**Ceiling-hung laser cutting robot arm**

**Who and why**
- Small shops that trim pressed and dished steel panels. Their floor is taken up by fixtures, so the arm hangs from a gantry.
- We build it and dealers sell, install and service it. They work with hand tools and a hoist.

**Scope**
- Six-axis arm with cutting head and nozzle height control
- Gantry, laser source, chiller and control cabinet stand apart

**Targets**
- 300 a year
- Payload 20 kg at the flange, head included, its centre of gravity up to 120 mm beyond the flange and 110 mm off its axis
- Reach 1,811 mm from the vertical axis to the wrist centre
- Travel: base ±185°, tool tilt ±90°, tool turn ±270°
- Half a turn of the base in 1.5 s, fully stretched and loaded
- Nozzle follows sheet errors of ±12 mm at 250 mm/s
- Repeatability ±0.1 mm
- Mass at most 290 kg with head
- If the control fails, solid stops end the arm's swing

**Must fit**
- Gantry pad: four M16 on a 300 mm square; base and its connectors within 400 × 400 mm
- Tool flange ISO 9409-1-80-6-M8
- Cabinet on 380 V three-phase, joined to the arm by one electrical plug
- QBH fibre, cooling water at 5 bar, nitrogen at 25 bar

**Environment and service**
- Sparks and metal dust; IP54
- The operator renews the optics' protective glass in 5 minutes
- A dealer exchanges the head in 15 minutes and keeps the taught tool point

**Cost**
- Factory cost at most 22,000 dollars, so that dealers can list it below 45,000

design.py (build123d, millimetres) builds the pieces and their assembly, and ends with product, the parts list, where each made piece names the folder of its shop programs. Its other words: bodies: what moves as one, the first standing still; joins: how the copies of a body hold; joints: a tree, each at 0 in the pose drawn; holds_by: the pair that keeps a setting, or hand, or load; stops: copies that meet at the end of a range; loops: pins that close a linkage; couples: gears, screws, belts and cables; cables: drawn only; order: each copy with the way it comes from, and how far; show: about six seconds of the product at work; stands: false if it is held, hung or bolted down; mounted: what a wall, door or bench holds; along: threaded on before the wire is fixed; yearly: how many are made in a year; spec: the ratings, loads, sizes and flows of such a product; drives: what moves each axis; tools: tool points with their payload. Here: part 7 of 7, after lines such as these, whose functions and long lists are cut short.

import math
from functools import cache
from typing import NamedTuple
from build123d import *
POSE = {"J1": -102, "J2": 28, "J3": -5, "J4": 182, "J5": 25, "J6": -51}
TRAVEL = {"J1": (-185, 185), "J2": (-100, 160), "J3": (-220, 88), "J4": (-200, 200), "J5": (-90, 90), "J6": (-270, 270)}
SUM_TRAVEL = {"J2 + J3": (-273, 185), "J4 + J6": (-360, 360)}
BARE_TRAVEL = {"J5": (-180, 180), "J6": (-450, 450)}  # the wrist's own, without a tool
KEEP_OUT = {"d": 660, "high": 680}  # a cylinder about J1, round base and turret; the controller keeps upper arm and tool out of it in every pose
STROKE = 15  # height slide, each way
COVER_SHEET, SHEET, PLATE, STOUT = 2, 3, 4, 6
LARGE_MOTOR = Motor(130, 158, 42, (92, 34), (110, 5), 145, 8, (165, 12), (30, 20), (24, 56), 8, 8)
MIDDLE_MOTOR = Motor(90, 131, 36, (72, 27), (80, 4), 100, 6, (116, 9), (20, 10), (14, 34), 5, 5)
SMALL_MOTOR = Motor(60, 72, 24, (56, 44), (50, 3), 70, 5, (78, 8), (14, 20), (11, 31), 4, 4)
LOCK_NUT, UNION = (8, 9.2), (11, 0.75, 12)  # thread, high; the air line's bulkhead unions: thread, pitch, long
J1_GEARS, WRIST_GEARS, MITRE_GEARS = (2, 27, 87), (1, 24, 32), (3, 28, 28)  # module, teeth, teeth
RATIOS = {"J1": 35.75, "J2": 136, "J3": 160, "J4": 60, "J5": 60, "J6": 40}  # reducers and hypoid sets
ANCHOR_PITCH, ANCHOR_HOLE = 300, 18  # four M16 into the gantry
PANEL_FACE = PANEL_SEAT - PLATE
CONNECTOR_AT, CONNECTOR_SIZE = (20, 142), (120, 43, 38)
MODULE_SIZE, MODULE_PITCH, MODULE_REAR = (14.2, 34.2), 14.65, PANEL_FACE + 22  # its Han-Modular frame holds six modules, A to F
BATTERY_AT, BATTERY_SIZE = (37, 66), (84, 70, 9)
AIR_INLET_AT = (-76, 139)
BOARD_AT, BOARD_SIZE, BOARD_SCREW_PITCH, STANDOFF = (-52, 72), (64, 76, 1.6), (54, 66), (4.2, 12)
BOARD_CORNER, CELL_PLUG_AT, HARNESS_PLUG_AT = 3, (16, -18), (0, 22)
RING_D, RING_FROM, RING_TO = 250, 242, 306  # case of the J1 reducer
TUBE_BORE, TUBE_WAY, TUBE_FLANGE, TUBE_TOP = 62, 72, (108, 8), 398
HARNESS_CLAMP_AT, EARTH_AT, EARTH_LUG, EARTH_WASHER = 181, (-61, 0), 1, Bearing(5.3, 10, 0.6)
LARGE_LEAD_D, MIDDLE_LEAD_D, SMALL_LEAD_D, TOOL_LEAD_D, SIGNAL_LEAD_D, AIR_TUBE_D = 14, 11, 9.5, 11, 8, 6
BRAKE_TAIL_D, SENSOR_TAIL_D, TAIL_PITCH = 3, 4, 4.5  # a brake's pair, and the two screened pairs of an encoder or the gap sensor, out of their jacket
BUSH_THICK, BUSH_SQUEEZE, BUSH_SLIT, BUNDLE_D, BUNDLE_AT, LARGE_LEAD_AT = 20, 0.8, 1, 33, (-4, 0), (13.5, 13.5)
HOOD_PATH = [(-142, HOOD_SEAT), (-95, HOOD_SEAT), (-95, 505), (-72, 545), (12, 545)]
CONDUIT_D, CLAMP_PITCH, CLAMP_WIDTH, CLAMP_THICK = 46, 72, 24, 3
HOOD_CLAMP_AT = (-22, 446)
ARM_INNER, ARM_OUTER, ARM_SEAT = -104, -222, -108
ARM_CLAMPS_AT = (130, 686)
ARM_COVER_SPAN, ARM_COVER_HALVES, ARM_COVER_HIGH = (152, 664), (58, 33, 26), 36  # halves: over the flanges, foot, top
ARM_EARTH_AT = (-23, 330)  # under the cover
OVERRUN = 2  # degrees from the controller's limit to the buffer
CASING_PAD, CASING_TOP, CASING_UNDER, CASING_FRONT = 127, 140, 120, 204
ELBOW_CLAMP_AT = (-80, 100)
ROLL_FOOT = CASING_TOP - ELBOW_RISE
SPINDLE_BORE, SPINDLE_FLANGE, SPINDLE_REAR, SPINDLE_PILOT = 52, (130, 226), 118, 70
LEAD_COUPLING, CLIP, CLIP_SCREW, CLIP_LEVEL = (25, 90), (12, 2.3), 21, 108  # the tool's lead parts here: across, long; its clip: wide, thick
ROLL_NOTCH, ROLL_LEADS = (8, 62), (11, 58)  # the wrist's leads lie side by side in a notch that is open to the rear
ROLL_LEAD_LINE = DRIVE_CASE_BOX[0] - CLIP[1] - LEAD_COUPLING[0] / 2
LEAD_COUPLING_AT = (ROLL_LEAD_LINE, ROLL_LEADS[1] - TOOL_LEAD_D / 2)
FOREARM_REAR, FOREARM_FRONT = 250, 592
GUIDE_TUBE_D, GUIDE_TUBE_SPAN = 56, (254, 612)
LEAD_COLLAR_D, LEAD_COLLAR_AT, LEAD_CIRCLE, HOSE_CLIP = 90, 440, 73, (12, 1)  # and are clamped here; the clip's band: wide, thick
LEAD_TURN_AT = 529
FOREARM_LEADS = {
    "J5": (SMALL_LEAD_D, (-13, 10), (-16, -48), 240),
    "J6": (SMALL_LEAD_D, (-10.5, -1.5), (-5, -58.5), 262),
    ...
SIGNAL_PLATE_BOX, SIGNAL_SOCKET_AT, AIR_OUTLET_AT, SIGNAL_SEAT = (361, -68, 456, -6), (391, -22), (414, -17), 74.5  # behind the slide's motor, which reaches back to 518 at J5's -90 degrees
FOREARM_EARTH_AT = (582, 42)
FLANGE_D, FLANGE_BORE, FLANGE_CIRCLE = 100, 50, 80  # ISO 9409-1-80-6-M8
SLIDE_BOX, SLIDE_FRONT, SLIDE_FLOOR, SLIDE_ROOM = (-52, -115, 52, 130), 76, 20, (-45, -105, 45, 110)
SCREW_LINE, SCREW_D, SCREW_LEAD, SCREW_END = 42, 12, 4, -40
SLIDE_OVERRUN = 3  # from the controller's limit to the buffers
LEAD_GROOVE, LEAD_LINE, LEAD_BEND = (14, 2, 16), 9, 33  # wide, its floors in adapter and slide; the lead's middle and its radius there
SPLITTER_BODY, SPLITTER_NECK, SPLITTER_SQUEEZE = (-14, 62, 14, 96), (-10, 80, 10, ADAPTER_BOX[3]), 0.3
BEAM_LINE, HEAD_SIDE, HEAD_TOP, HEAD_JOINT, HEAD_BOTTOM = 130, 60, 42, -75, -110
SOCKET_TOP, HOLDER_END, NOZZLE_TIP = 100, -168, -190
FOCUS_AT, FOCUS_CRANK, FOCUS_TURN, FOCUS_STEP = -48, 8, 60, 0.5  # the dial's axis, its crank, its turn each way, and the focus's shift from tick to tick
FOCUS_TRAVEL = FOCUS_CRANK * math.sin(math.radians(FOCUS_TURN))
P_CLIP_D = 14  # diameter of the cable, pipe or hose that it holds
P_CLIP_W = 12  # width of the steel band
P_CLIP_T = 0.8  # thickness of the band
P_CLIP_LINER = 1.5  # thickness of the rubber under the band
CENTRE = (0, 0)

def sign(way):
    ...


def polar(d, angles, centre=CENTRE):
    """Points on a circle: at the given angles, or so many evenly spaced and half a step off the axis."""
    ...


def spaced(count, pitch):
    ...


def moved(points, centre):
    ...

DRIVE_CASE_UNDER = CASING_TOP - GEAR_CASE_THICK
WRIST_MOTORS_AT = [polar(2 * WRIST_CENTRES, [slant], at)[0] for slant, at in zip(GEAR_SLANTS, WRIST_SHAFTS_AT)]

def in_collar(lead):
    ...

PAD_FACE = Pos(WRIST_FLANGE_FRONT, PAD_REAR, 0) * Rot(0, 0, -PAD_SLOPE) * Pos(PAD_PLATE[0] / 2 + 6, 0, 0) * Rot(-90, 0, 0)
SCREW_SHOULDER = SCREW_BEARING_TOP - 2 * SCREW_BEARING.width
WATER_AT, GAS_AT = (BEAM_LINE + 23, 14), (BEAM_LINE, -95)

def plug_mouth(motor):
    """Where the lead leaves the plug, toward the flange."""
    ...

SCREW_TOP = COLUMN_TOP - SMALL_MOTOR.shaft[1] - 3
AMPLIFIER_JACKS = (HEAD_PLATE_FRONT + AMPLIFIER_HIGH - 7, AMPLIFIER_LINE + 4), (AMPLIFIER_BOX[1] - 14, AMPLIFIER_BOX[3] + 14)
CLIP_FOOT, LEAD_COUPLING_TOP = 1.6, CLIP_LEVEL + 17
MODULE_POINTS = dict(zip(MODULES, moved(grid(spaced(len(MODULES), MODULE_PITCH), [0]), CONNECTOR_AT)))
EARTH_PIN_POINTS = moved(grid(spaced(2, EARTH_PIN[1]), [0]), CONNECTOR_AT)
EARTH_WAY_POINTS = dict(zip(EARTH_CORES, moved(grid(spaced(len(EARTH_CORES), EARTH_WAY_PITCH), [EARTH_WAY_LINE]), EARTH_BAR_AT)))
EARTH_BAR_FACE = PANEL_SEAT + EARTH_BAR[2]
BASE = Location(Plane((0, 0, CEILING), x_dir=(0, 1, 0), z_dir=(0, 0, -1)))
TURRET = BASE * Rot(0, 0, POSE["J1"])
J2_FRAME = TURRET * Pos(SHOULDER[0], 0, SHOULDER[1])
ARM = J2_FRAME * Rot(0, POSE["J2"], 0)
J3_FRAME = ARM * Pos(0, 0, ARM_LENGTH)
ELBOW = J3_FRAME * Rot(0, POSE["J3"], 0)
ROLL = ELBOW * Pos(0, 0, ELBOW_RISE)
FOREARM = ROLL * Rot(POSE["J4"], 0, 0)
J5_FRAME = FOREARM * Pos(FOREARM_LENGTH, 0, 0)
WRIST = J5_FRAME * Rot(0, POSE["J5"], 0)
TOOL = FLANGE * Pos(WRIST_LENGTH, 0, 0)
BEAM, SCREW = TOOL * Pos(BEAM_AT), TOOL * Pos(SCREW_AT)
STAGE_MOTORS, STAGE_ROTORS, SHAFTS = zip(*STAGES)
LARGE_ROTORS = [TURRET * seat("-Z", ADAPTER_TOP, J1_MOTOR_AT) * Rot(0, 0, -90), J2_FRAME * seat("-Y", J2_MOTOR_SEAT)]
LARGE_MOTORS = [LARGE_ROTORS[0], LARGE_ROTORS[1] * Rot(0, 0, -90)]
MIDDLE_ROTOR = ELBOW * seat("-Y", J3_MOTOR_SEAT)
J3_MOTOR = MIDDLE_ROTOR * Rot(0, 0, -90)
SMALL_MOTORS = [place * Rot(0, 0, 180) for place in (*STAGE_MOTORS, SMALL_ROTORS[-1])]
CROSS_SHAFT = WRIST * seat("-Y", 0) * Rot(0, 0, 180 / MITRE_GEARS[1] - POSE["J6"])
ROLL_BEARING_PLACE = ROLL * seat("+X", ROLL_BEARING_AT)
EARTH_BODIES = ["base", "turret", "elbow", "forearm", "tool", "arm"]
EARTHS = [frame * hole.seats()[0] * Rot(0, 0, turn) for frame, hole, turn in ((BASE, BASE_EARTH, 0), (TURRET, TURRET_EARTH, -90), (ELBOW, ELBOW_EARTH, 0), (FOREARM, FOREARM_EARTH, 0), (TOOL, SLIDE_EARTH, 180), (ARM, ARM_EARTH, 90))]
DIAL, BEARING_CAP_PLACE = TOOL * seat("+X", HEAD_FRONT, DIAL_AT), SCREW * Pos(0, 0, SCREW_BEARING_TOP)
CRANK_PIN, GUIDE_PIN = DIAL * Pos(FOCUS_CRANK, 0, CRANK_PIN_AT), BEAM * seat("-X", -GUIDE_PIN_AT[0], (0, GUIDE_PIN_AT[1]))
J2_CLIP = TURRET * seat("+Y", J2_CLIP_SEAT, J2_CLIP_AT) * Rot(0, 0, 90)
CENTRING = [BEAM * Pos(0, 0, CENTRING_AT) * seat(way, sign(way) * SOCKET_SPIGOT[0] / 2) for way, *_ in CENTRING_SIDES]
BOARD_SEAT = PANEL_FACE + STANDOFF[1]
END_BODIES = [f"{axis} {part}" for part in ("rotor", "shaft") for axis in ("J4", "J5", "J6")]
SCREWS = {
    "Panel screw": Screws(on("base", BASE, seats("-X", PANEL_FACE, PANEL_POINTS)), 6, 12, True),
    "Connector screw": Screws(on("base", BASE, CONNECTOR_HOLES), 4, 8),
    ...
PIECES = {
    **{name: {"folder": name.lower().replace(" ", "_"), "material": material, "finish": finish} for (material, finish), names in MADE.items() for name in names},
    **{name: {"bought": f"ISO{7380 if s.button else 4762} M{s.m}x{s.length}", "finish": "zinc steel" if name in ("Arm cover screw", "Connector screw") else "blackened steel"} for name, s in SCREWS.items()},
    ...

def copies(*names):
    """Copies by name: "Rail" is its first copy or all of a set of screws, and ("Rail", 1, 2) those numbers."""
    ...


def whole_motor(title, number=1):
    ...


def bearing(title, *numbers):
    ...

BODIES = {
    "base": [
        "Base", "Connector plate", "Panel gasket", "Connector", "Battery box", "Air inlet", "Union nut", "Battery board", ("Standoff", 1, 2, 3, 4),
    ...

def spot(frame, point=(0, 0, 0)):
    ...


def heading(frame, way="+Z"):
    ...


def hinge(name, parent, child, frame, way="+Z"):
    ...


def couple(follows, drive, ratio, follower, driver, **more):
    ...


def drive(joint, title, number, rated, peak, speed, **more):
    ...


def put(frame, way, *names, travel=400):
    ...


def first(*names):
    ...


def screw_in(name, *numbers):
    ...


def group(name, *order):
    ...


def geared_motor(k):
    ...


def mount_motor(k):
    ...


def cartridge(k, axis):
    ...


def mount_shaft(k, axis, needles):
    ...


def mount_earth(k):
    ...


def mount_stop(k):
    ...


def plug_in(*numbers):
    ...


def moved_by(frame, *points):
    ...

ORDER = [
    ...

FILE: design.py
    group("hub", first("Wrist hub"), put(WRIST, "-Y", "Ring dowel"), put(WRIST, "+Y", *bearing("Cross", 1)), put(WRIST, "+Y", "@cross shaft"), put(WRIST, "-Y", "Cross spacer"), put(WRIST, "-Y", *bearing("Cross", 2))),
    group("wrist", first("Wrist housing"), put(WRIST, "+X", "Wrist liner"), put(WRIST, "+X", "@flange"), screw_in("Flange retainer screw"), put(WRIST, "-Y", "@hub"), screw_in("Wrist hub screw"), *plug_in(7)),
    *[geared_motor(k) for k in (1, 2, 3)], cartridge(1, "J4"), cartridge(2, "J5"), cartridge(3, "J6"),
    group(
        "wrist unit", first("Wrist case"), put(FOREARM * PAD_FACE, "+Z", "Pad plate"), screw_in("Pad screw"), put(FOREARM, "-Y", "Wrist seal"), put(FOREARM, "-Y", *bearing("Wrist", 1)), put(FOREARM, "-Y", "Clamp ring"), screw_in("Clamp ring screw"),
        put(FOREARM, "+Y", "@wrist"), put(FOREARM, "-Y", "J5 shim"), put(FOREARM, "-Y", "J5 hypoid ring"), screw_in("J5 ring screw"),
        put(FOREARM, "-Y", ("Cross shim", 2)), put(FOREARM, "-Y", "J6 hypoid ring"), put(FOREARM, "-Y", "Cross washer"), screw_in("Cross shaft screw"),
        *mount_shaft(2, "J5", "Wrist needle bearing"), *mount_shaft(3, "J6", ("Wrist needle bearing", 2)),
        put(FOREARM, "-X", "Gear case"), screw_in("Gear case screw"), *mount_motor(2), *mount_motor(3), put(FOREARM, "-Y", "Wrist cover"), screw_in("Wrist cover screw"), *plug_in(6, 9, 10),
    ),
    group("roll retainer", first("Roll retainer"), put(ROLL, "+X", "Roll seal")),
    group("lead coupling", first("Lead coupling"), put(ELBOW, "+Z", "Coupling clip")),
    group("seal plate", first("Seal plate"), put(ROLL, "-X", "Rear seal")),
    group("guide tube", first("Guide tube"), put(FOREARM, "+X", "Lead collar"), put(FOREARM, "+X", "Hose clip"), put(FOREARM, "-Z", "Edge trim")),
    group(
        "upper arm", first("Forearm"), {"put": ["@guide tube"], "path": moved_by(FOREARM, (52, 0, 0), (0, 250, 0))},
        put(FOREARM, "+X", ("Wrist dowel", 1, 2)), *mount_earth(4), put(FOREARM, "-X", "Spindle"), screw_in("Spindle screw"), put(ROLL, "-X", "@roll retainer"), put(ROLL, "-X", *bearing("Roll", 1)),
        put(ROLL, "-X", "Roll O-ring"), put(ROLL, "-X", "Roll housing"), put(ROLL, "-X", ("Retainer bonded seal", *range(1, 9))), screw_in("Roll retainer screw"),
        put(ROLL, "-X", "J4 shim"), put(ROLL, "-X", "J4 hypoid ring"), screw_in("J4 ring screw"), put(ROLL, "-X", "Seal plate O-ring"), put(ROLL, "-X", "@seal plate"), screw_in("Seal plate screw"),
        *mount_shaft(1, "J4", "Roll needle bearing"), put(ROLL, "-Z", "Drive case"), screw_in("Drive case screw"), *plug_in(4, 5), *mount_earth(3), *mount_motor(1),
        put(ROLL, "-X", "@lead coupling"), screw_in("Clip screw", 1),
        put(FOREARM, "+X", "@wrist unit"), {"put": copies("Wrist bolt"), "path": moved_by(FOREARM, (90, 0, 0), (0, 250, 0))},
    ),
    put(ELBOW, "+Z", "@upper arm"), *[{"put": [f"Roll spreader-{k}"], "path": moved_by(ELBOW, (0, 0, -40), (x, y, 0))} for k, x, y in ((1, 0, -300), (2, 300, 0))],
    screw_in("Roll housing screw"), *mount_stop(2),
    put(ARM, "-Y", "Arm cover", ("Conduit clamp", 2, 3)), screw_in("Arm cover screw"), screw_in("Clamp screw", 1, 2, 3, 4),
    put(ELBOW, "+Y", "Guard post"), put(ELBOW, "+X", ("Conduit clamp", 4), "Guard", travel=600), screw_in("Clamp screw", 5, 6), screw_in("Guard screw"), screw_in("Post screw"),
    put(ROLL, "-X", "Roll bush"), put(ROLL, "-X", "Roll cover"), screw_in("Roll cover screw"), put(ROLL, "-X", "Grommet"),
    group("signal plate", first("Signal plate"), put(FOREARM, "+Z", "Signal socket"), put(FOREARM, "-Z", "Socket nut", "Air outlet"), put(FOREARM, "+Z", ("Union nut", 2))),
    put(FOREARM, "+Z", "@signal plate"), screw_in("Signal plate screw"), put(FOREARM, "+Y", "Tube cover"), screw_in("Tube cover screw"), put(FOREARM, "-Y", "Motor cover"), screw_in("Motor cover screw"),
    group(
        "panel", first("Connector plate"), put(BASE, "-X", ("Standoff", 1, 2, 3, 4), ("Earth stud", 1, 2)), put(BASE, "+X", "Battery board"), screw_in("Board screw"),
        put(BASE, "+X", "Earth bar"), put(BASE, "+X", ("Toothed washer", 7, 8)), put(BASE, "+X", ("Earth nut", 1, 2)),
        put(BASE, "-X", "Connector", "Battery box", "Air inlet"), put(BASE, "+X", "Union nut"), screw_in("Connector screw"), screw_in("Battery box screw"),
    ),
    put(BASE, "-X", "Panel gasket"), put(BASE, "-X", "@panel"), screw_in("Panel screw"),
    group("drawer", first("Window drawer"), put(TOOL, "-Z", "Window"), put(TOOL, "-Z", "Window seal")),
    group("lens", first("Lens sleeve"), put(TOOL, "+Z", "Focusing lens"), put(TOOL, "+Z", "Lens ring")),
    group("collimator", first("Lens cell"), put(TOOL, "+Z", "Collimating lens"), put(TOOL, "+Z", ("Lens ring", 2))),
    group("dial", first("Focus dial"), put(TOOL, "-X", "Focus pin")),
    group(
        "head", first("Head body"), put(TOOL, "-X", ("Focus pin", 2)), put(TOOL, "+Z", "@lens"), put(TOOL, "+X", "Dial O-ring"), put(TOOL, "+X", "@dial"), put(TOOL, "+X", ("Focus washer", 1, 2)), screw_in("Focus screw"),
        put(TOOL, "+Z", "@collimator"), put(TOOL, "-X", "Cell screw", travel=60), put(TOOL, "+Z", "Socket O-ring"),
        put(TOOL, "+Z", "Fibre socket"), *[put(CENTRING[k - 1], "+Z", ("Centring screw", k), travel=60) for k in (1, 2)],
        *[put(CENTRING[k + 1], "+Z", ("Centring plunger body", k), ("Centring plunger pin", k), travel=60) for k in (1, 2)],
        put(TOOL, "+Z", ("Socket washer", 1, 2, 3, 4)), screw_in("Socket screw"), put(TOOL, "-X", ("Head dowel", 3, 4)),
        put(TOOL, "-Z", ("Head dowel", 5, 6), "Drawer O-ring"), put(TOOL, "-Z", "Window block"), screw_in("Window block screw"), put(TOOL, "+X", "@drawer"), screw_in("Drawer screw"),
        put(TOOL, "-Z", "Holder O-ring"), put(TOOL, "-Z", "Nozzle holder"), screw_in("Nozzle holder screw"), put(TOOL, "-Z", "Ceramic O-ring"), put(TOOL, "-Z", "Ceramic ring"), put(TOOL, "-Z", "Nozzle"),
        put(TOOL, "-X", "Head plate"), screw_in("Head screw"), put(TOOL, "-X", "Slide wiper"), put(TOOL, "-Y", "Sensor amplifier"), screw_in("Amplifier screw"), put(TOOL, "-Y", "Gas fitting"),
    ),
    group("saddle", first("Saddle"), put(TOOL, "+X", ("Head dowel", 1, 2)), put(TOOL, "+Z", "Ball screw", "Ball nut"), screw_in("Ball nut screw")),

    group(
        "slide", first("Slide body"), put(TOOL, "+X", ("Rail", 1, 2), ("Carriage", 1, 2)), screw_in("Rail screw"),
        {"put": ["@saddle"], "path": moved_by(TOOL, (0, 0, SLIDE_ROOM[3] - SCREW_TOP - 2), (150, 0, 0))}, screw_in("Carriage screw"),
        put(TOOL, "+X", ("Slide buffer", 1, 2, 3, 4)), put(TOOL, "+Y", ("Stop pin", 1, 2)),
        put(TOOL, "+Z", *bearing("Screw", 1)), put(TOOL, "+Z", *bearing("Screw", 2)), put(TOOL, "+Z", "Screw shim"), put(TOOL, "+Z", ("Lock nut", 4)), put(TOOL, "+Z", "Bearing cap"), screw_in("Bearing cap screw"),
        put(TOOL, "+Z", "Motor column"), put(TOOL, "+Z", "Coupling"), put(TOOL, "+Z", *whole_motor("Small", 4)), screw_in("Column screw"), *plug_in(8), *mount_earth(5),
        put(TOOL, "+X", "Slide cover"), screw_in("Slide cover screw"), put(TOOL, "+X", "@head"), screw_in("Head plate screw"), put(TOOL, "+Y", "Water fitting"), put(TOOL, "-Y", ("Water fitting", 2)),
    ),
    group("adapter", first("Tool adapter"), put(TOOL, "+X", ("Slide dowel", 1, 2))),
    put(TOOL, "+X", "Tool dowel"), put(TOOL, "+X", "@adapter"), screw_in("Tool screw"), put(TOOL, "+X", "Lead splitter"), put(TOOL, "+X", "@slide"), screw_in("Slide screw"),
]


def way(body, frame, *points):
    """Points of a cable on one body; a point may end in the way that the cable runs there."""
    return [(body, Vector(spot(frame, p[:3])), Vector(heading(frame, p[3])) if p[3:] else None) for p in points]


def cable(d, *legs, finish="black rubber"):
    points = [point for leg in legs for point in leg]
    through = []
    for k, (body, at, along) in enumerate(points):
        along = along or ((at - points[k - 1][1]).normalized() + (points[k + 1][1] - at).normalized()).normalized()
        through.append([body, [round(v, 2) for v in at], [round(v, 4) for v in along]])
    return {"d": d, "finish": finish, "through": through}


def strand(k, *legs):
    """The k-th of six leads that lie round a seventh along the harness; half numbers are earth wires between them."""
    across, points = Vector(heading(BASE, "+Y")), []
    for body, at, along in cable(0, *legs)["through"]:
        along = Vector(along).normalized()
        across = (across - along * across.dot(along)).normalized()
        u, v = polar(BUNDLE_D - 4 if k % 1 else TOOL_LEAD_D + MIDDLE_LEAD_D - 0.5, [60 * k])[0] if k else CENTRE
        points.append((body, Vector(at) + across * u + along.cross(across) * v, along))
    return points


def into_plug(body, motor, frame):
    return way(body, frame, (*plug_mouth(motor), "-Z"))


def earth_wire(*legs):
    return cable(3, *legs, finish="green plastic")


def at_earth(k, along="+X"):
    return way(EARTH_BODIES[k - 1], EARTHS[k - 1], (-13, 0, 2.9, along))


def at_module(letter, u, v, along="+X"):
    return way("base", BASE, (MODULE_REAR, *moved([(u, v)], MODULE_POINTS[letter])[0], along))


def at_bar(core, along="+X"):
    return way("base", BASE, (EARTH_BAR_FACE, *EARTH_WAY_POINTS[core], along))


# Each motor's phases out of their jacket: across, their modules, and their place there. Brake and encoder tails lie in this order on modules D and F
PHASE_TAILS = {"J4": (4, "C", 5), "J2": (7, "A", -8), "J3": (5, "B", -8), "J1": (7, "C", -8), "slide": (2, "ABC", 12), "J6": (4, "B", 5), "J5": (4, "A", 5)}
TAIL_LINES = dict(zip(PHASE_TAILS, spaced(len(PHASE_TAILS), TAIL_PITCH)))


def motor_lead(axis, d, *legs):
    """A hybrid lead and its tails: the jacket ends short of the connector, and each group of cores runs on to its own module or terminal."""
    jacket_end, (across, letters, place), line = legs[0][:1], PHASE_TAILS[axis], TAIL_LINES[axis]
    return [
        cable(d, *legs),
        *[cable(across, at_module(letter, 0, place), jacket_end) for letter in letters],
        cable(BRAKE_TAIL_D, at_module("D", 3, line), jacket_end),
        cable(SENSOR_TAIL_D, at_module("F", 0, line), jacket_end),
        earth_wire(at_bar(axis), jacket_end),
    ]


def earth_link():
    """From the frame's earth pin on the power side, round to the bar."""
    (y0, z0), (y1, z1) = EARTH_PIN_POINTS[0], EARTH_WAY_POINTS["connector"]
    turn = way("base", BASE, (MODULE_REAR, y0, z0, "+X"), (MODULE_REAR + (z1 - z0) / 2, (y0 + y1) / 2, (z0 + z1) / 2, "+Z"), (MODULE_REAR, y1, z1, "-X"))
    return cable(4, turn, at_bar("connector", "-X"), finish="green plastic")


def into_j1(line, at):
    """Round from the connector into the clamp under the cable tube."""
    return way("base", BASE, (at[0] - HARNESS_CLAMP_AT + CONNECTOR_AT[1], line, CONNECTOR_AT[1], "+X"), (*at, HARNESS_CLAMP_AT, "+Z"))


CONDUIT_OUT, CHANNEL = ARM_OUTER - CONDUIT_D / 2, ARM_OUTER - ARM_COVER_HIGH + BUNDLE_D / 2 + 0.5
SHOULDER_LOOP = [
    *way("turret", TURRET, (HOOD_PATH[1][0] + CONDUIT_D / 2, HOOD_CLAMP_AT[0] + 12, HOOD_CLAMP_AT[1], "-Y"), (-84, -88, 420), (-112, -175, 352), (-72, -243, 322), (30, -252, 358)),
    *way("arm", ARM, (-26, -247, -75), (-18, -247, 30), (0, CONDUIT_OUT, ARM_CLAMPS_AT[0] + 12, "+Z")),
]
ELBOW_LOOP = [
    *way("arm", ARM, (0, CONDUIT_OUT, ARM_CLAMPS_AT[1] - 12, "+Z"), (-34, -247, 775), (-24, -247, 848)),
    *way("elbow", ELBOW, (59, -240, 131), (132, -200, 180), (205, -140, 195), (CASING_FRONT + CONDUIT_D / 2, ELBOW_CLAMP_AT[0], ELBOW_CLAMP_AT[1] - 12, "-Z")),
]
UNDER_COVER = way("arm", ARM, (0, CHANNEL, ARM_CLAMPS_AT[0] + 12, "+Z"), (0, CHANNEL, ARM_CLAMPS_AT[1] - 12, "+Z"))
TO_ELBOW = [
    into_j1(4, BUNDLE_AT), way("turret", TURRET, (*BUNDLE_AT, TUBE_TOP, "+Z"), (0, 0, 466), (-10, 14, 505), (-44, 30, 506), (-69, 25, 466)), SHOULDER_LOOP[:-1], UNDER_COVER, ELBOW_LOOP[1:],
    way("elbow", ELBOW, (222, -52, 50), (180, 0, 52, "-X")),
]
THROUGH_SPINDLE = [*way("elbow", ROLL, (SPINDLE_REAR + 10, 0, 0, "+X")), *way("forearm", FOREARM, (390, 0, 0, "+X"))]
ACROSS_WRIST = [*way("forearm", FOREARM, (GUIDE_TUBE_SPAN[1] - 20, 0, 0, "+X"), (770, 0, 0, "+X")), *way("tool", TOOL, (-70, 0, 0, "+X"), (LEAD_LINE - LEAD_BEND, 0, 0, "+X"))]
TO_SPLITTER = way("tool", TOOL, *[(x, 0, z) for x, z in polar(2 * LEAD_BEND, [-45], (LEAD_LINE - LEAD_BEND, LEAD_BEND))], (LEAD_LINE, 0, LEAD_BEND, "+Z"), (LEAD_GROOVE[2] / 2, 0, SPLITTER_BODY[1], "+Z"))
TO_J2_CLIP = way("turret", TURRET, (18, -10, TUBE_TOP, "+Z"), (33, 12, 467), (66, 58, 476), (92, 86, 441), (104, 85, 382), (130, 73, 350))
THROUGH_J2_CLIP = way("turret", J2_CLIP, *[(0, s * P_CLIP_W / 2, P_CLIP_D / 2 + P_CLIP_LINER + P_CLIP_T, "-Y") for s in (1, -1)])


def through_roll(k, y):
    """Up through the bush, and round into the spindle."""
    return [*way("elbow", ROLL, (ROLL_LEAD_LINE, y, ROLL_FOOT, "+Z"), (ROLL_LEAD_LINE, y, ROLL_FOOT + BUSH_THICK, "+Z"), (ROLL_LEAD_LINE, 0.6 * y, -44)), *strand(k, THROUGH_SPINDLE)]


def to_forearm(k, y, under):
    """y: the lead's place in the bush; under: where it passes below the drive case."""
    return [*strand(k, *TO_ELBOW), *way("elbow", ELBOW, (*under, DRIVE_CASE_UNDER - 6, "+Z")), *through_roll(k, y)]


def half_turn(x, along, start, end):
    """A lead that runs along X turns back between two places (y, z)."""
    middle, half = (Vector(start) + Vector(end)) / 2, (Vector(start) - Vector(end)) / 2
    bow = [(x + sign(along) * half.length * v, *tuple(middle + half * u)[:2]) for u, v in polar(2, [45, 90, 135])]
    return way("forearm", FOREARM, (x, *start, along), *bow, (x, *end, "-X" if along == "+X" else "+X"))


def to_collar(lead):
    """Out through the tube's slot and back into the collar, 0.68 m from the roll housing's bush: J4 twists it 300 degrees a metre."""
    return [*half_turn(LEAD_TURN_AT, "+X", *FOREARM_LEADS[lead][1:3]), *way("forearm", FOREARM, (LEAD_COLLAR_AT + BUSH_THICK, *in_collar(lead), "-X"))]


def wrist_lead(k, lead):
    (y, z), place = WRIST_MOTORS_AT[k - 1], ROLL_LEADS[0] + (k - 0.5) * SMALL_LEAD_D
    line = (y - plug_mouth(SMALL_MOTOR)[0], z)
    to_plug = [*half_turn(LEAD_COLLAR_AT, "-X", in_collar(lead), line), *way("forearm", FOREARM, (FOREARM_FRONT - SMALL_MOTOR.length + 3, *line, "+X"))]
    return motor_lead(lead, SMALL_LEAD_D, to_forearm(k, place, (ROLL_LEAD_LINE + 4, place - 3)), to_collar(lead), to_plug)


def round_tube(lead, wide, over):
    """From the collar round the tube's inner side, and forward again over the collar."""
    start = in_collar(lead)
    return [*to_collar(lead), *way("forearm", FOREARM, (LEAD_COLLAR_AT, *start, "-X"), (LEAD_COLLAR_AT - 28, (start[0] + wide) / 2 + 3, start[1] + 10), (LEAD_COLLAR_AT - 40, wide, 5), (LEAD_COLLAR_AT - 28, (over[0] + wide) / 2 + 3, over[1] - 15), (LEAD_COLLAR_AT + 6, *over))]


def to_signal_plate(lead, wide, at, z, bend):
    """From the collar round the tube's inner side, over the tube and up into the plate."""
    start, (x, y), low = in_collar(lead), at, z - bend
    back, over = min(x, LEAD_COLLAR_AT - 40), y + bend
    return [*to_collar(lead), *way("forearm", FOREARM, (LEAD_COLLAR_AT, *start, "-X"), (LEAD_COLLAR_AT - 28, (start[0] + wide) / 2 + 3, start[1] + 10), (back, wide, 5, "+Z"), ((back + x) / 2, over + 0.7 * (wide - over), 5 + 0.7 * (low - 5)), (x, over, low, "-Y"), (x, y, z, "+Z"))]


def from_splitter(x, y):
    return way("tool", TOOL, (x, y, SPLITTER_NECK[3], "+Z"))


def at_amplifier(end, along):
    return way("head", TOOL, (*AMPLIFIER_JACKS[0], AMPLIFIER_JACKS[1][end], along))


# J1 to J6 round the edge of a dished panel, with the nozzle square to the sheet
CUT = [
    (-12, 26, -38, -65, 29, 119), (-24, 32, -51, -77, 19, 131), (-40, 32, -52, -84, 7, 132), (-55, 25, -39, -65, -5, 105), (-66, 18, -26, -20, -3, 55), (-70, 13, -14, -3, 9, 38),
    (-65, 9, -4, -2, 20, 39), (-54, 6, 1, -9, 26, 49), (-38, 6, 3, -20, 30, 62), (-23, 8, -1, -34, 34, 78), (-12, 13, -10, -45, 36, 93), (-8, 19, -23, -55, 35, 107),
]

product = {
    "name": "Ceiling-hung laser cutting robot",
    "yearly": 300,
    "pieces": PIECES,
    "bodies": {body: copies(*names, *[(name, k + 1) for name, s in SCREWS.items() for k, (owner, _) in enumerate(s.places) if owner == body]) for body, names in BODIES.items()},
    # The flat joints of the oil rooms (drive case, gear case, wrist cover, hub, mitre gear, flange retainer), the forearm's covers and the plugs are bedded in sealant
    "joins": [
        *[[*copies(*pair), "press"] for pair in (
            ("J1 seal", "Turret"), ("Roll seal", "Roll retainer"), ("Rear seal", "Seal plate"), ("Wrist seal", "Wrist case"), (("Wrist seal", 2), "Flange retainer"), ("Liner seal", "Mitre gear"),
            ("Guide tube", "Forearm"), ("Wrist liner", "Wrist housing"), ("Tool dowel", "Tool flange"), ("Roll needle bearing", "Roll housing"), ("Window seal", "Window drawer"),
            ("Focus pin", "Focus dial"), (("Focus pin", 2), "Head body"), ("Lead splitter", "Tool adapter"), ("Ring dowel", "Wrist hub"),
            *[(("Head dowel", k), "Saddle" if k < 3 else "Head body") for k in range(1, 7)], *[(("Slide dowel", k), "Tool adapter") for k in (1, 2)],
            ("Turret dowel", "J1 reducer case"), *[(("Standoff", k), "Connector plate") for k in (1, 2, 3, 4)], *[(("Earth stud", k), "Connector plate") for k in (1, 2)],
            *[((pin, k), seat_piece) for pin, seat_piece in (("Elbow dowel", "Elbow casing"), ("Wrist dowel", "Forearm"), ("Stop pin", "Slide body"), ("Wrist needle bearing", "Wrist case"), ("Cross bearing inner ring", "Cross shaft")) for k in (1, 2)],
        )],
        ["Coupling-1", "Ball screw-1", "clamp"],
        ["Coupling clip-1", "Lead coupling-1", "clamp"],
        ["Hose clip-1", "Lead collar-1", "clamp"],
        ["Lead collar-1", "Guide tube-1", "clamp"],
        ["Edge trim-1", "Guide tube-1", "glue"],
        *[[f"Stop buffer-{k}", f"Stop block-{(k + 1) // 2}", "glue"] for k in range(1, 5)],
        *[[f"Slide buffer-{k}", f"Stop pin-{(k + 1) // 2}", "press"] for k in range(1, 5)],
        ["Grommet-1", "Roll cover-1", "snap"],
        ["Slide wiper-1", "Head plate-1", "glue"],
    ],
    # The ranges are the controller's for the dressed arm; "limits" in "spec" adds those that hold for several joints together
    "joints": [
        hinge("J1", "base", "turret", TURRET * Pos(0, 0, RING_TO)),
        hinge("J2", "turret", "arm", J2_FRAME, "+Y"),
        hinge("J3", "arm", "elbow", J3_FRAME, "+Y"),
        hinge("J4", "elbow", "forearm", ROLL_BEARING_PLACE),
        hinge("J5", "forearm", "wrist", J5_FRAME, "+Y"),
        hinge("J6", "wrist", "tool", TOOL, "+X"),
        {"name": "height", "type": "slide", "on": "tool", "moves": "head", "at": spot(SCREW), "axis": heading(TOOL), "range": [-STROKE, STROKE]},
        {**hinge("focus", "head", "dial", DIAL), "range": [-FOCUS_TURN, FOCUS_TURN], "holds_by": ["Focus washer-1", "Focus dial-1"]},
        {"name": "lens", "type": "slide", "on": "head", "moves": "lens", "at": spot(BEAM, (0, 0, FOCUS_AT)), "axis": heading(TOOL), "range": [-FOCUS_TRAVEL, FOCUS_TRAVEL]},
        hinge("J1 input", "turret", "J1 input", TURRET * Pos(0, 0, RING_TO)),
        hinge("J1 rotor", "turret", "J1 rotor", LARGE_ROTORS[0], "-Z"),
        hinge("J2 rotor", "turret", "J2 rotor", LARGE_ROTORS[1]),
        hinge("J3 rotor", "elbow", "J3 rotor", MIDDLE_ROTOR),
        *[hinge(name, "elbow" if "J4" in name else "forearm", name, place) for name, place in zip(END_BODIES, (*STAGE_ROTORS, *SHAFTS))],
        hinge("cross shaft", "wrist", "cross shaft", CROSS_SHAFT),
        hinge("slide rotor", "tool", "slide rotor", SCREW * Pos(0, 0, SCREW_SHOULDER)),
    ],
    "stops": [
        *[{"joint": "height", "at": s * (STROKE + SLIDE_OVERRUN), "between": ["Saddle-1", f"Slide buffer-{k}"]} for k, s in ((1, -1), (3, 1))],
        *[{"joint": "focus", "at": s * FOCUS_TURN, "between": ["Focus screw-1", "Focus dial-1"]} for s in (-1, 1)],
        *[{"joint": joint, "at": TRAVEL[joint][end] + s * OVERRUN - POSE[joint], "between": ["Lower arm-1", f"Stop buffer-{k}"]} for joint, end, s, k in (("J2", 1, 1, 1), ("J2", 0, -1, 2), ("J3", 0, -1, 3), ("J3", 1, 1, 4))],
    ],
    "loops": [{"between": ["lens", "dial"], "type": "slot", "at": spot(CRANK_PIN), "axis": heading(DIAL), "along": heading(TOOL, "+Y")}],
    "couples": [
        couple("J1 input", "J1", RATIOS["J1"], "J1 reducer input", "J1 reducer carrier", unit=True),
        couple("J1 rotor", "J1 input", -J1_GEARS[2] / J1_GEARS[1], "J1 pinion", "Centre wheel"),
        *[couple(f"{axis} rotor", axis, RATIOS[axis], f"{axis} reducer input", f"{axis} reducer carrier", unit=True) for axis in ("J2", "J3")],
        couple("cross shaft", "J6", -1, "Cross shaft", "Mitre gear"),
        # J6's ring is carried round by J5 as well, so its pinion follows the sum of both
        *[couple(f"{axis} shaft", driver, RATIOS[axis], f"{axis} hypoid pinion", f"{axis} hypoid ring", unit=True) for axis, driver in (("J4", "J4"), ("J5", "J5"), ("J6", "cross shaft"))],
        *[couple(f"J{k + 3} rotor", f"J{k + 3} shaft", -WRIST_GEARS[2] / WRIST_GEARS[1], ("Wrist pinion", k), ("Wrist wheel", k)) for k in (1, 2, 3)],
        couple("slide rotor", "height", -360 / SCREW_LEAD, "Ball screw", "Ball nut", unit=True),
    ],
    # Each rating is the lesser of the motor's torque through the gearing (cycloidal 80%, hypoid 63%) and what the gearing bears; the amplifiers limit the peaks.
    # The speeds hold for one axis at a time: J5 and J6 together share the 675 degrees a second that J6's motor gives at 6000 rpm.
    "drives": [
        drive("J1", "Large", 1, 980, 2400, 195),  # motor 1100 at 3740 rpm, reducer 980
        drive("J2", "Large", 2, 1225, 3000, 175),  # motor 1305 at 3970 rpm, reducer 1225
        drive("J3", "Middle", 1, 510, 1500, 180),  # motor 512 at 4800 rpm, reducer 600
        drive("J4", "Small", 1, 65, 160, 360),  # motor 65 at 4800 rpm
        drive("J5", "Small", 2, 65, 160, 360),
        drive("J6", "Small", 3, 43, 80, 550, **{"with": "J5"}),  # motor 43 at 4890 rpm; the amplifier sets the peak
        drive("height", "Small", 4, 600, 1300, 300),  # motor 1800 N at 4500 rpm; the screw's bearings bear 1450 N
    ],
    # The 20 kg include the slide and the head, which are drawn as well
    "tools": [{"on": "Tool flange-1", "at": spot(TOOL), "payload_kg": 20}],
    # Supplies, all from the cabinet (380 V three-phase, 3 kVA) through the base's connector:
    #   motor power, 200 V three-phase from one amplifier an axis, behind the cabinet's breaker and fuses; the stop buttons open the amplifiers' contactors
    #     J1, J2: 12 A, 35 A peak, 14 mm hybrid leads (4 x 2.5 mm2);  J3: 6 A, 18 A peak, 11 mm (4 x 1 mm2)
    #     J4, J5, J6: 2.8 A, 8.5 A peak, 9.5 mm (4 x 0.5 mm2);  height slide: the same, in the tool's 11 mm torsion lead, which unplugs at the elbow; its tails end in the motor's plug, the amplifier's plug and the earth terminal
    #   brakes, 24 V 3.6 A from the stop board's brake output: one pair in each motor's lead, damped on the battery board
    #   encoders, 5 V 1.4 A from the amplifiers' serial inputs: two screened pairs in each motor's lead, for supply and data
    #   encoder back-up, 6 V 1 mA from the battery box through the battery board and its 100 mA fuse, spliced behind the connector into a third pair in each motor's lead
    #   gap sensor, 24 V 50 mA and 0 to 10 V back to the height axis's analogue input: two screened pairs in the tool's lead; a short coaxial lead joins the nozzle to the amplifier on the head
    #   signals, 24 V 0.5 A: eight inputs and outputs at the forearm's socket, 8 mm lead
    #   protective earth, 4 mm2 from the connector's frame to the earth bar, and from there 4 mm2 to a screw in the base and 2.5 mm2 to screws on turret, lower arm, elbow and forearm; the slide's screw is earthed through the tool's lead, and each motor through its own
    # The connector's modules, one pin a core; the battery board's cores are spliced in behind them and take none:
    #   A, B, C: J2, J3 and J1 on the 40 A pins; J5, J6 and J4 on three 10 A pins each, and one phase of the slide on each fourth
    #   D: seven brake pairs;  E: the forearm socket's 24 poles, the gap sensor's two pairs and their screen;  F: seven encoders, each with two pairs and their screen
    # The laser's fibre, the cooling water and the cutting gas come from the gantry to the head's socket and fittings
    "cables": [
        cable(CONDUIT_D, SHOULDER_LOOP),
        cable(CONDUIT_D, ELBOW_LOOP),
        cable(BUNDLE_D, UNDER_COVER),  # a braided sleeve keeps the leads off the cover's edges
        *motor_lead("J1", LARGE_LEAD_D, into_j1(24, LARGE_LEAD_AT), way("turret", TURRET, (15, 15, TUBE_TOP, "+Z"), (10, 21, 452), (-22, 37, 478), (-72, 62, 478), (-92, 128, 462), (-60, 202, 460), (-14, 217, 484)), into_plug("turret", LARGE_MOTOR, LARGE_MOTORS[0])),
        *motor_lead(
            "J2", LARGE_LEAD_D, into_j1(-18, (LARGE_LEAD_AT[0], -LARGE_LEAD_AT[1])), TO_J2_CLIP, THROUGH_J2_CLIP,
            way("turret", TURRET, (221, 70, 355), (238, 68, 387), (229, 70, 422), (199, 79, 441), (161, 104, 436)), into_plug("turret", LARGE_MOTOR, LARGE_MOTORS[1]),
        ),
        *motor_lead("J3", MIDDLE_LEAD_D, strand(6, *TO_ELBOW), way("elbow", ELBOW, (100, 2, 20), (54, 10, -55), (8, 34, -72)), into_plug("elbow", MIDDLE_MOTOR, J3_MOTOR)),
        *motor_lead("J4", SMALL_LEAD_D, strand(5, *TO_ELBOW), way("elbow", ELBOW, (114, 8, 28, "-Z"), (114, 36, 0, "+Y")), way("elbow", SMALL_MOTORS[0], (plug_mouth(SMALL_MOTOR)[0], 0, 3 - SMALL_MOTOR.length, "+Z"))),
        *wrist_lead(1, "J5"),
        *wrist_lead(2, "J6"),
        cable(SIGNAL_LEAD_D, at_module("E", 0, -6), to_forearm(3, 34, (ROLL_LEAD_LINE + 8, 31)), to_signal_plate("signals", 35, SIGNAL_SOCKET_AT, SIGNAL_SEAT + SHEET - 9, 25)),
        cable(AIR_TUBE_D, way("base", BASE, (PANEL_FACE + UNION[2], *AIR_INLET_AT, "+X")), to_forearm(4, 41, (ROLL_LEAD_LINE - 9, 32)), to_signal_plate("air", 42, AIR_OUTLET_AT, SIGNAL_SEAT - 21, 19), finish="blue plastic"),
        cable(SENSOR_TAIL_D, at_module("E", 0, 10), strand(0, *TO_ELBOW)[:1]),  # the gap sensor's tail of the tool's lead
        *motor_lead("slide", TOOL_LEAD_D, strand(0, *TO_ELBOW), way("elbow", ELBOW, (130, -6, 8, "-Z"), (110, 23, -26), (*LEAD_COUPLING_AT, 8, "+Z"), (*LEAD_COUPLING_AT, LEAD_COUPLING_TOP - LEAD_COUPLING[1], "+Z"))),
        # from the bush to its splitter the tool's lead is free to twist over 1 m; a sleeve keeps spatter off it in the open wrist
        cable(TOOL_LEAD_D, way("elbow", ELBOW, (*LEAD_COUPLING_AT, LEAD_COUPLING_TOP, "+Z")), through_roll(0, LEAD_COUPLING_AT[1]), ACROSS_WRIST, TO_SPLITTER),
        cable(TOOL_LEAD_D + 4, ACROSS_WRIST),
        cable(SMALL_LEAD_D, from_splitter(6, 3.5), into_plug("tool", SMALL_MOTOR, SMALL_MOTORS[3])),
        cable(
            4, from_splitter(3.5, -6), way("tool", TOOL, (2, -16, 125), (2, -46, 132), (20, -72, 120), (56, -76, 80)),
            way("head", TOOL, (84, -68, 26), (103, -46, 2)), at_amplifier(1, "-Z"),
        ),
        cable(3, way("head", TOOL, (BEAM_LINE - 12, 0, HOLDER_END - 3, "-X"), (106, -8, HOLDER_END + 12), (104, -32, HEAD_BOTTOM - 14)), at_amplifier(0, "+Z")),
        earth_link(),
        cable(4, at_bar("base"), at_earth(1), finish="green plastic"),
        earth_wire(at_bar("turret"), strand(2.5, *TO_ELBOW)[:3], way("turret", TURRET, (-20, -14, 422), (-34, -24, 414)), at_earth(2)),
        earth_wire(at_bar("arm"), strand(3.5, *TO_ELBOW[:3], UNDER_COVER[:1]), way("arm", ARM, (ARM_EARTH_AT[0] + 3, ARM_OUTER - 6, ARM_EARTH_AT[1] - 70)), at_earth(6)),
        earth_wire(at_bar("elbow"), strand(1.5, *TO_ELBOW), way("elbow", ELBOW, (101, 22, 84), (101, 36, 118)), at_earth(3)),
        earth_wire(at_earth(3, "-X"), way("elbow", ELBOW, (97, 48, 130)), through_roll(5, 45.5), round_tube("earth", 47, (26, 42)), way("forearm", FOREARM, (530, 2.9, FOREARM_EARTH_AT[1], "+X")), at_earth(4)),
        earth_wire(from_splitter(9, -6), at_earth(5)),
        cable(3, way("base", BASE, (PANEL_FACE + 58, *BATTERY_AT, "+X"), (-76, 0, 62, "-Y"), (BOARD_SEAT + BOARD_SIZE[2], *moved([CELL_PLUG_AT], BOARD_AT)[0], "-X")), finish="red plastic"),
        cable(4, way("base", BASE, (BOARD_SEAT + BOARD_SIZE[2], *moved([HARNESS_PLUG_AT], BOARD_AT)[0], "+X"), (-100, -14, 112)), at_module("D", -3, -12, "-X")),
    ],
    "order": ORDER,
    "show": [
        {"move": {**dict(zip(POSE, CUT[-1])), "height": STROKE}, "seconds": 1},
        {"move": {"height": -STROKE}, "seconds": 0.4},
        *[{"move": dict(zip(POSE, angles)), "seconds": 0.35, "steady": True} for angles in CUT],
        {"move": {"height": STROKE}, "seconds": 0.3},
        {"move": dict.fromkeys([*POSE, "height"], 0), "seconds": 1},
    ],
    "stands": False,
    "mounted": ["Base-1"],
    "spec": {
        "grams": 260000,
        "limits": {**TRAVEL, **SUM_TRAVEL, "without the tool": BARE_TRAVEL, "keep out": KEEP_OUT},  # degrees from the upright zero pose; mm from the base face
        "ip": 54,  # by sealed motors, plugs and gear rooms; the base and the cable ways are open and drain
        "mates": [["Base-1", f"holes {ANCHOR_PITCH}"], ["Tool flange-1", f"PCD {FLANGE_CIRCLE}"]],
        "loads": [{"in": "Window block-1", "bar": 25}],
        "flows": [
            {"of": "nitrogen", "bar": 25, "in": spot(BEAM, (0, -HEAD_SIDE / 2 + 12, GAS_AT[1])), "out": spot(BEAM, (0, 0, HOLDER_END + 16)), "bore": 1.5},
            {"of": "water", "bar": 5, **{end: spot(TOOL, (WATER_AT[0], s * (HEAD_SIDE / 2 - 7), WATER_AT[1])) for end, s in (("in", -1), ("out", 1))}, "bore": 3.5},
        ],
    },
}
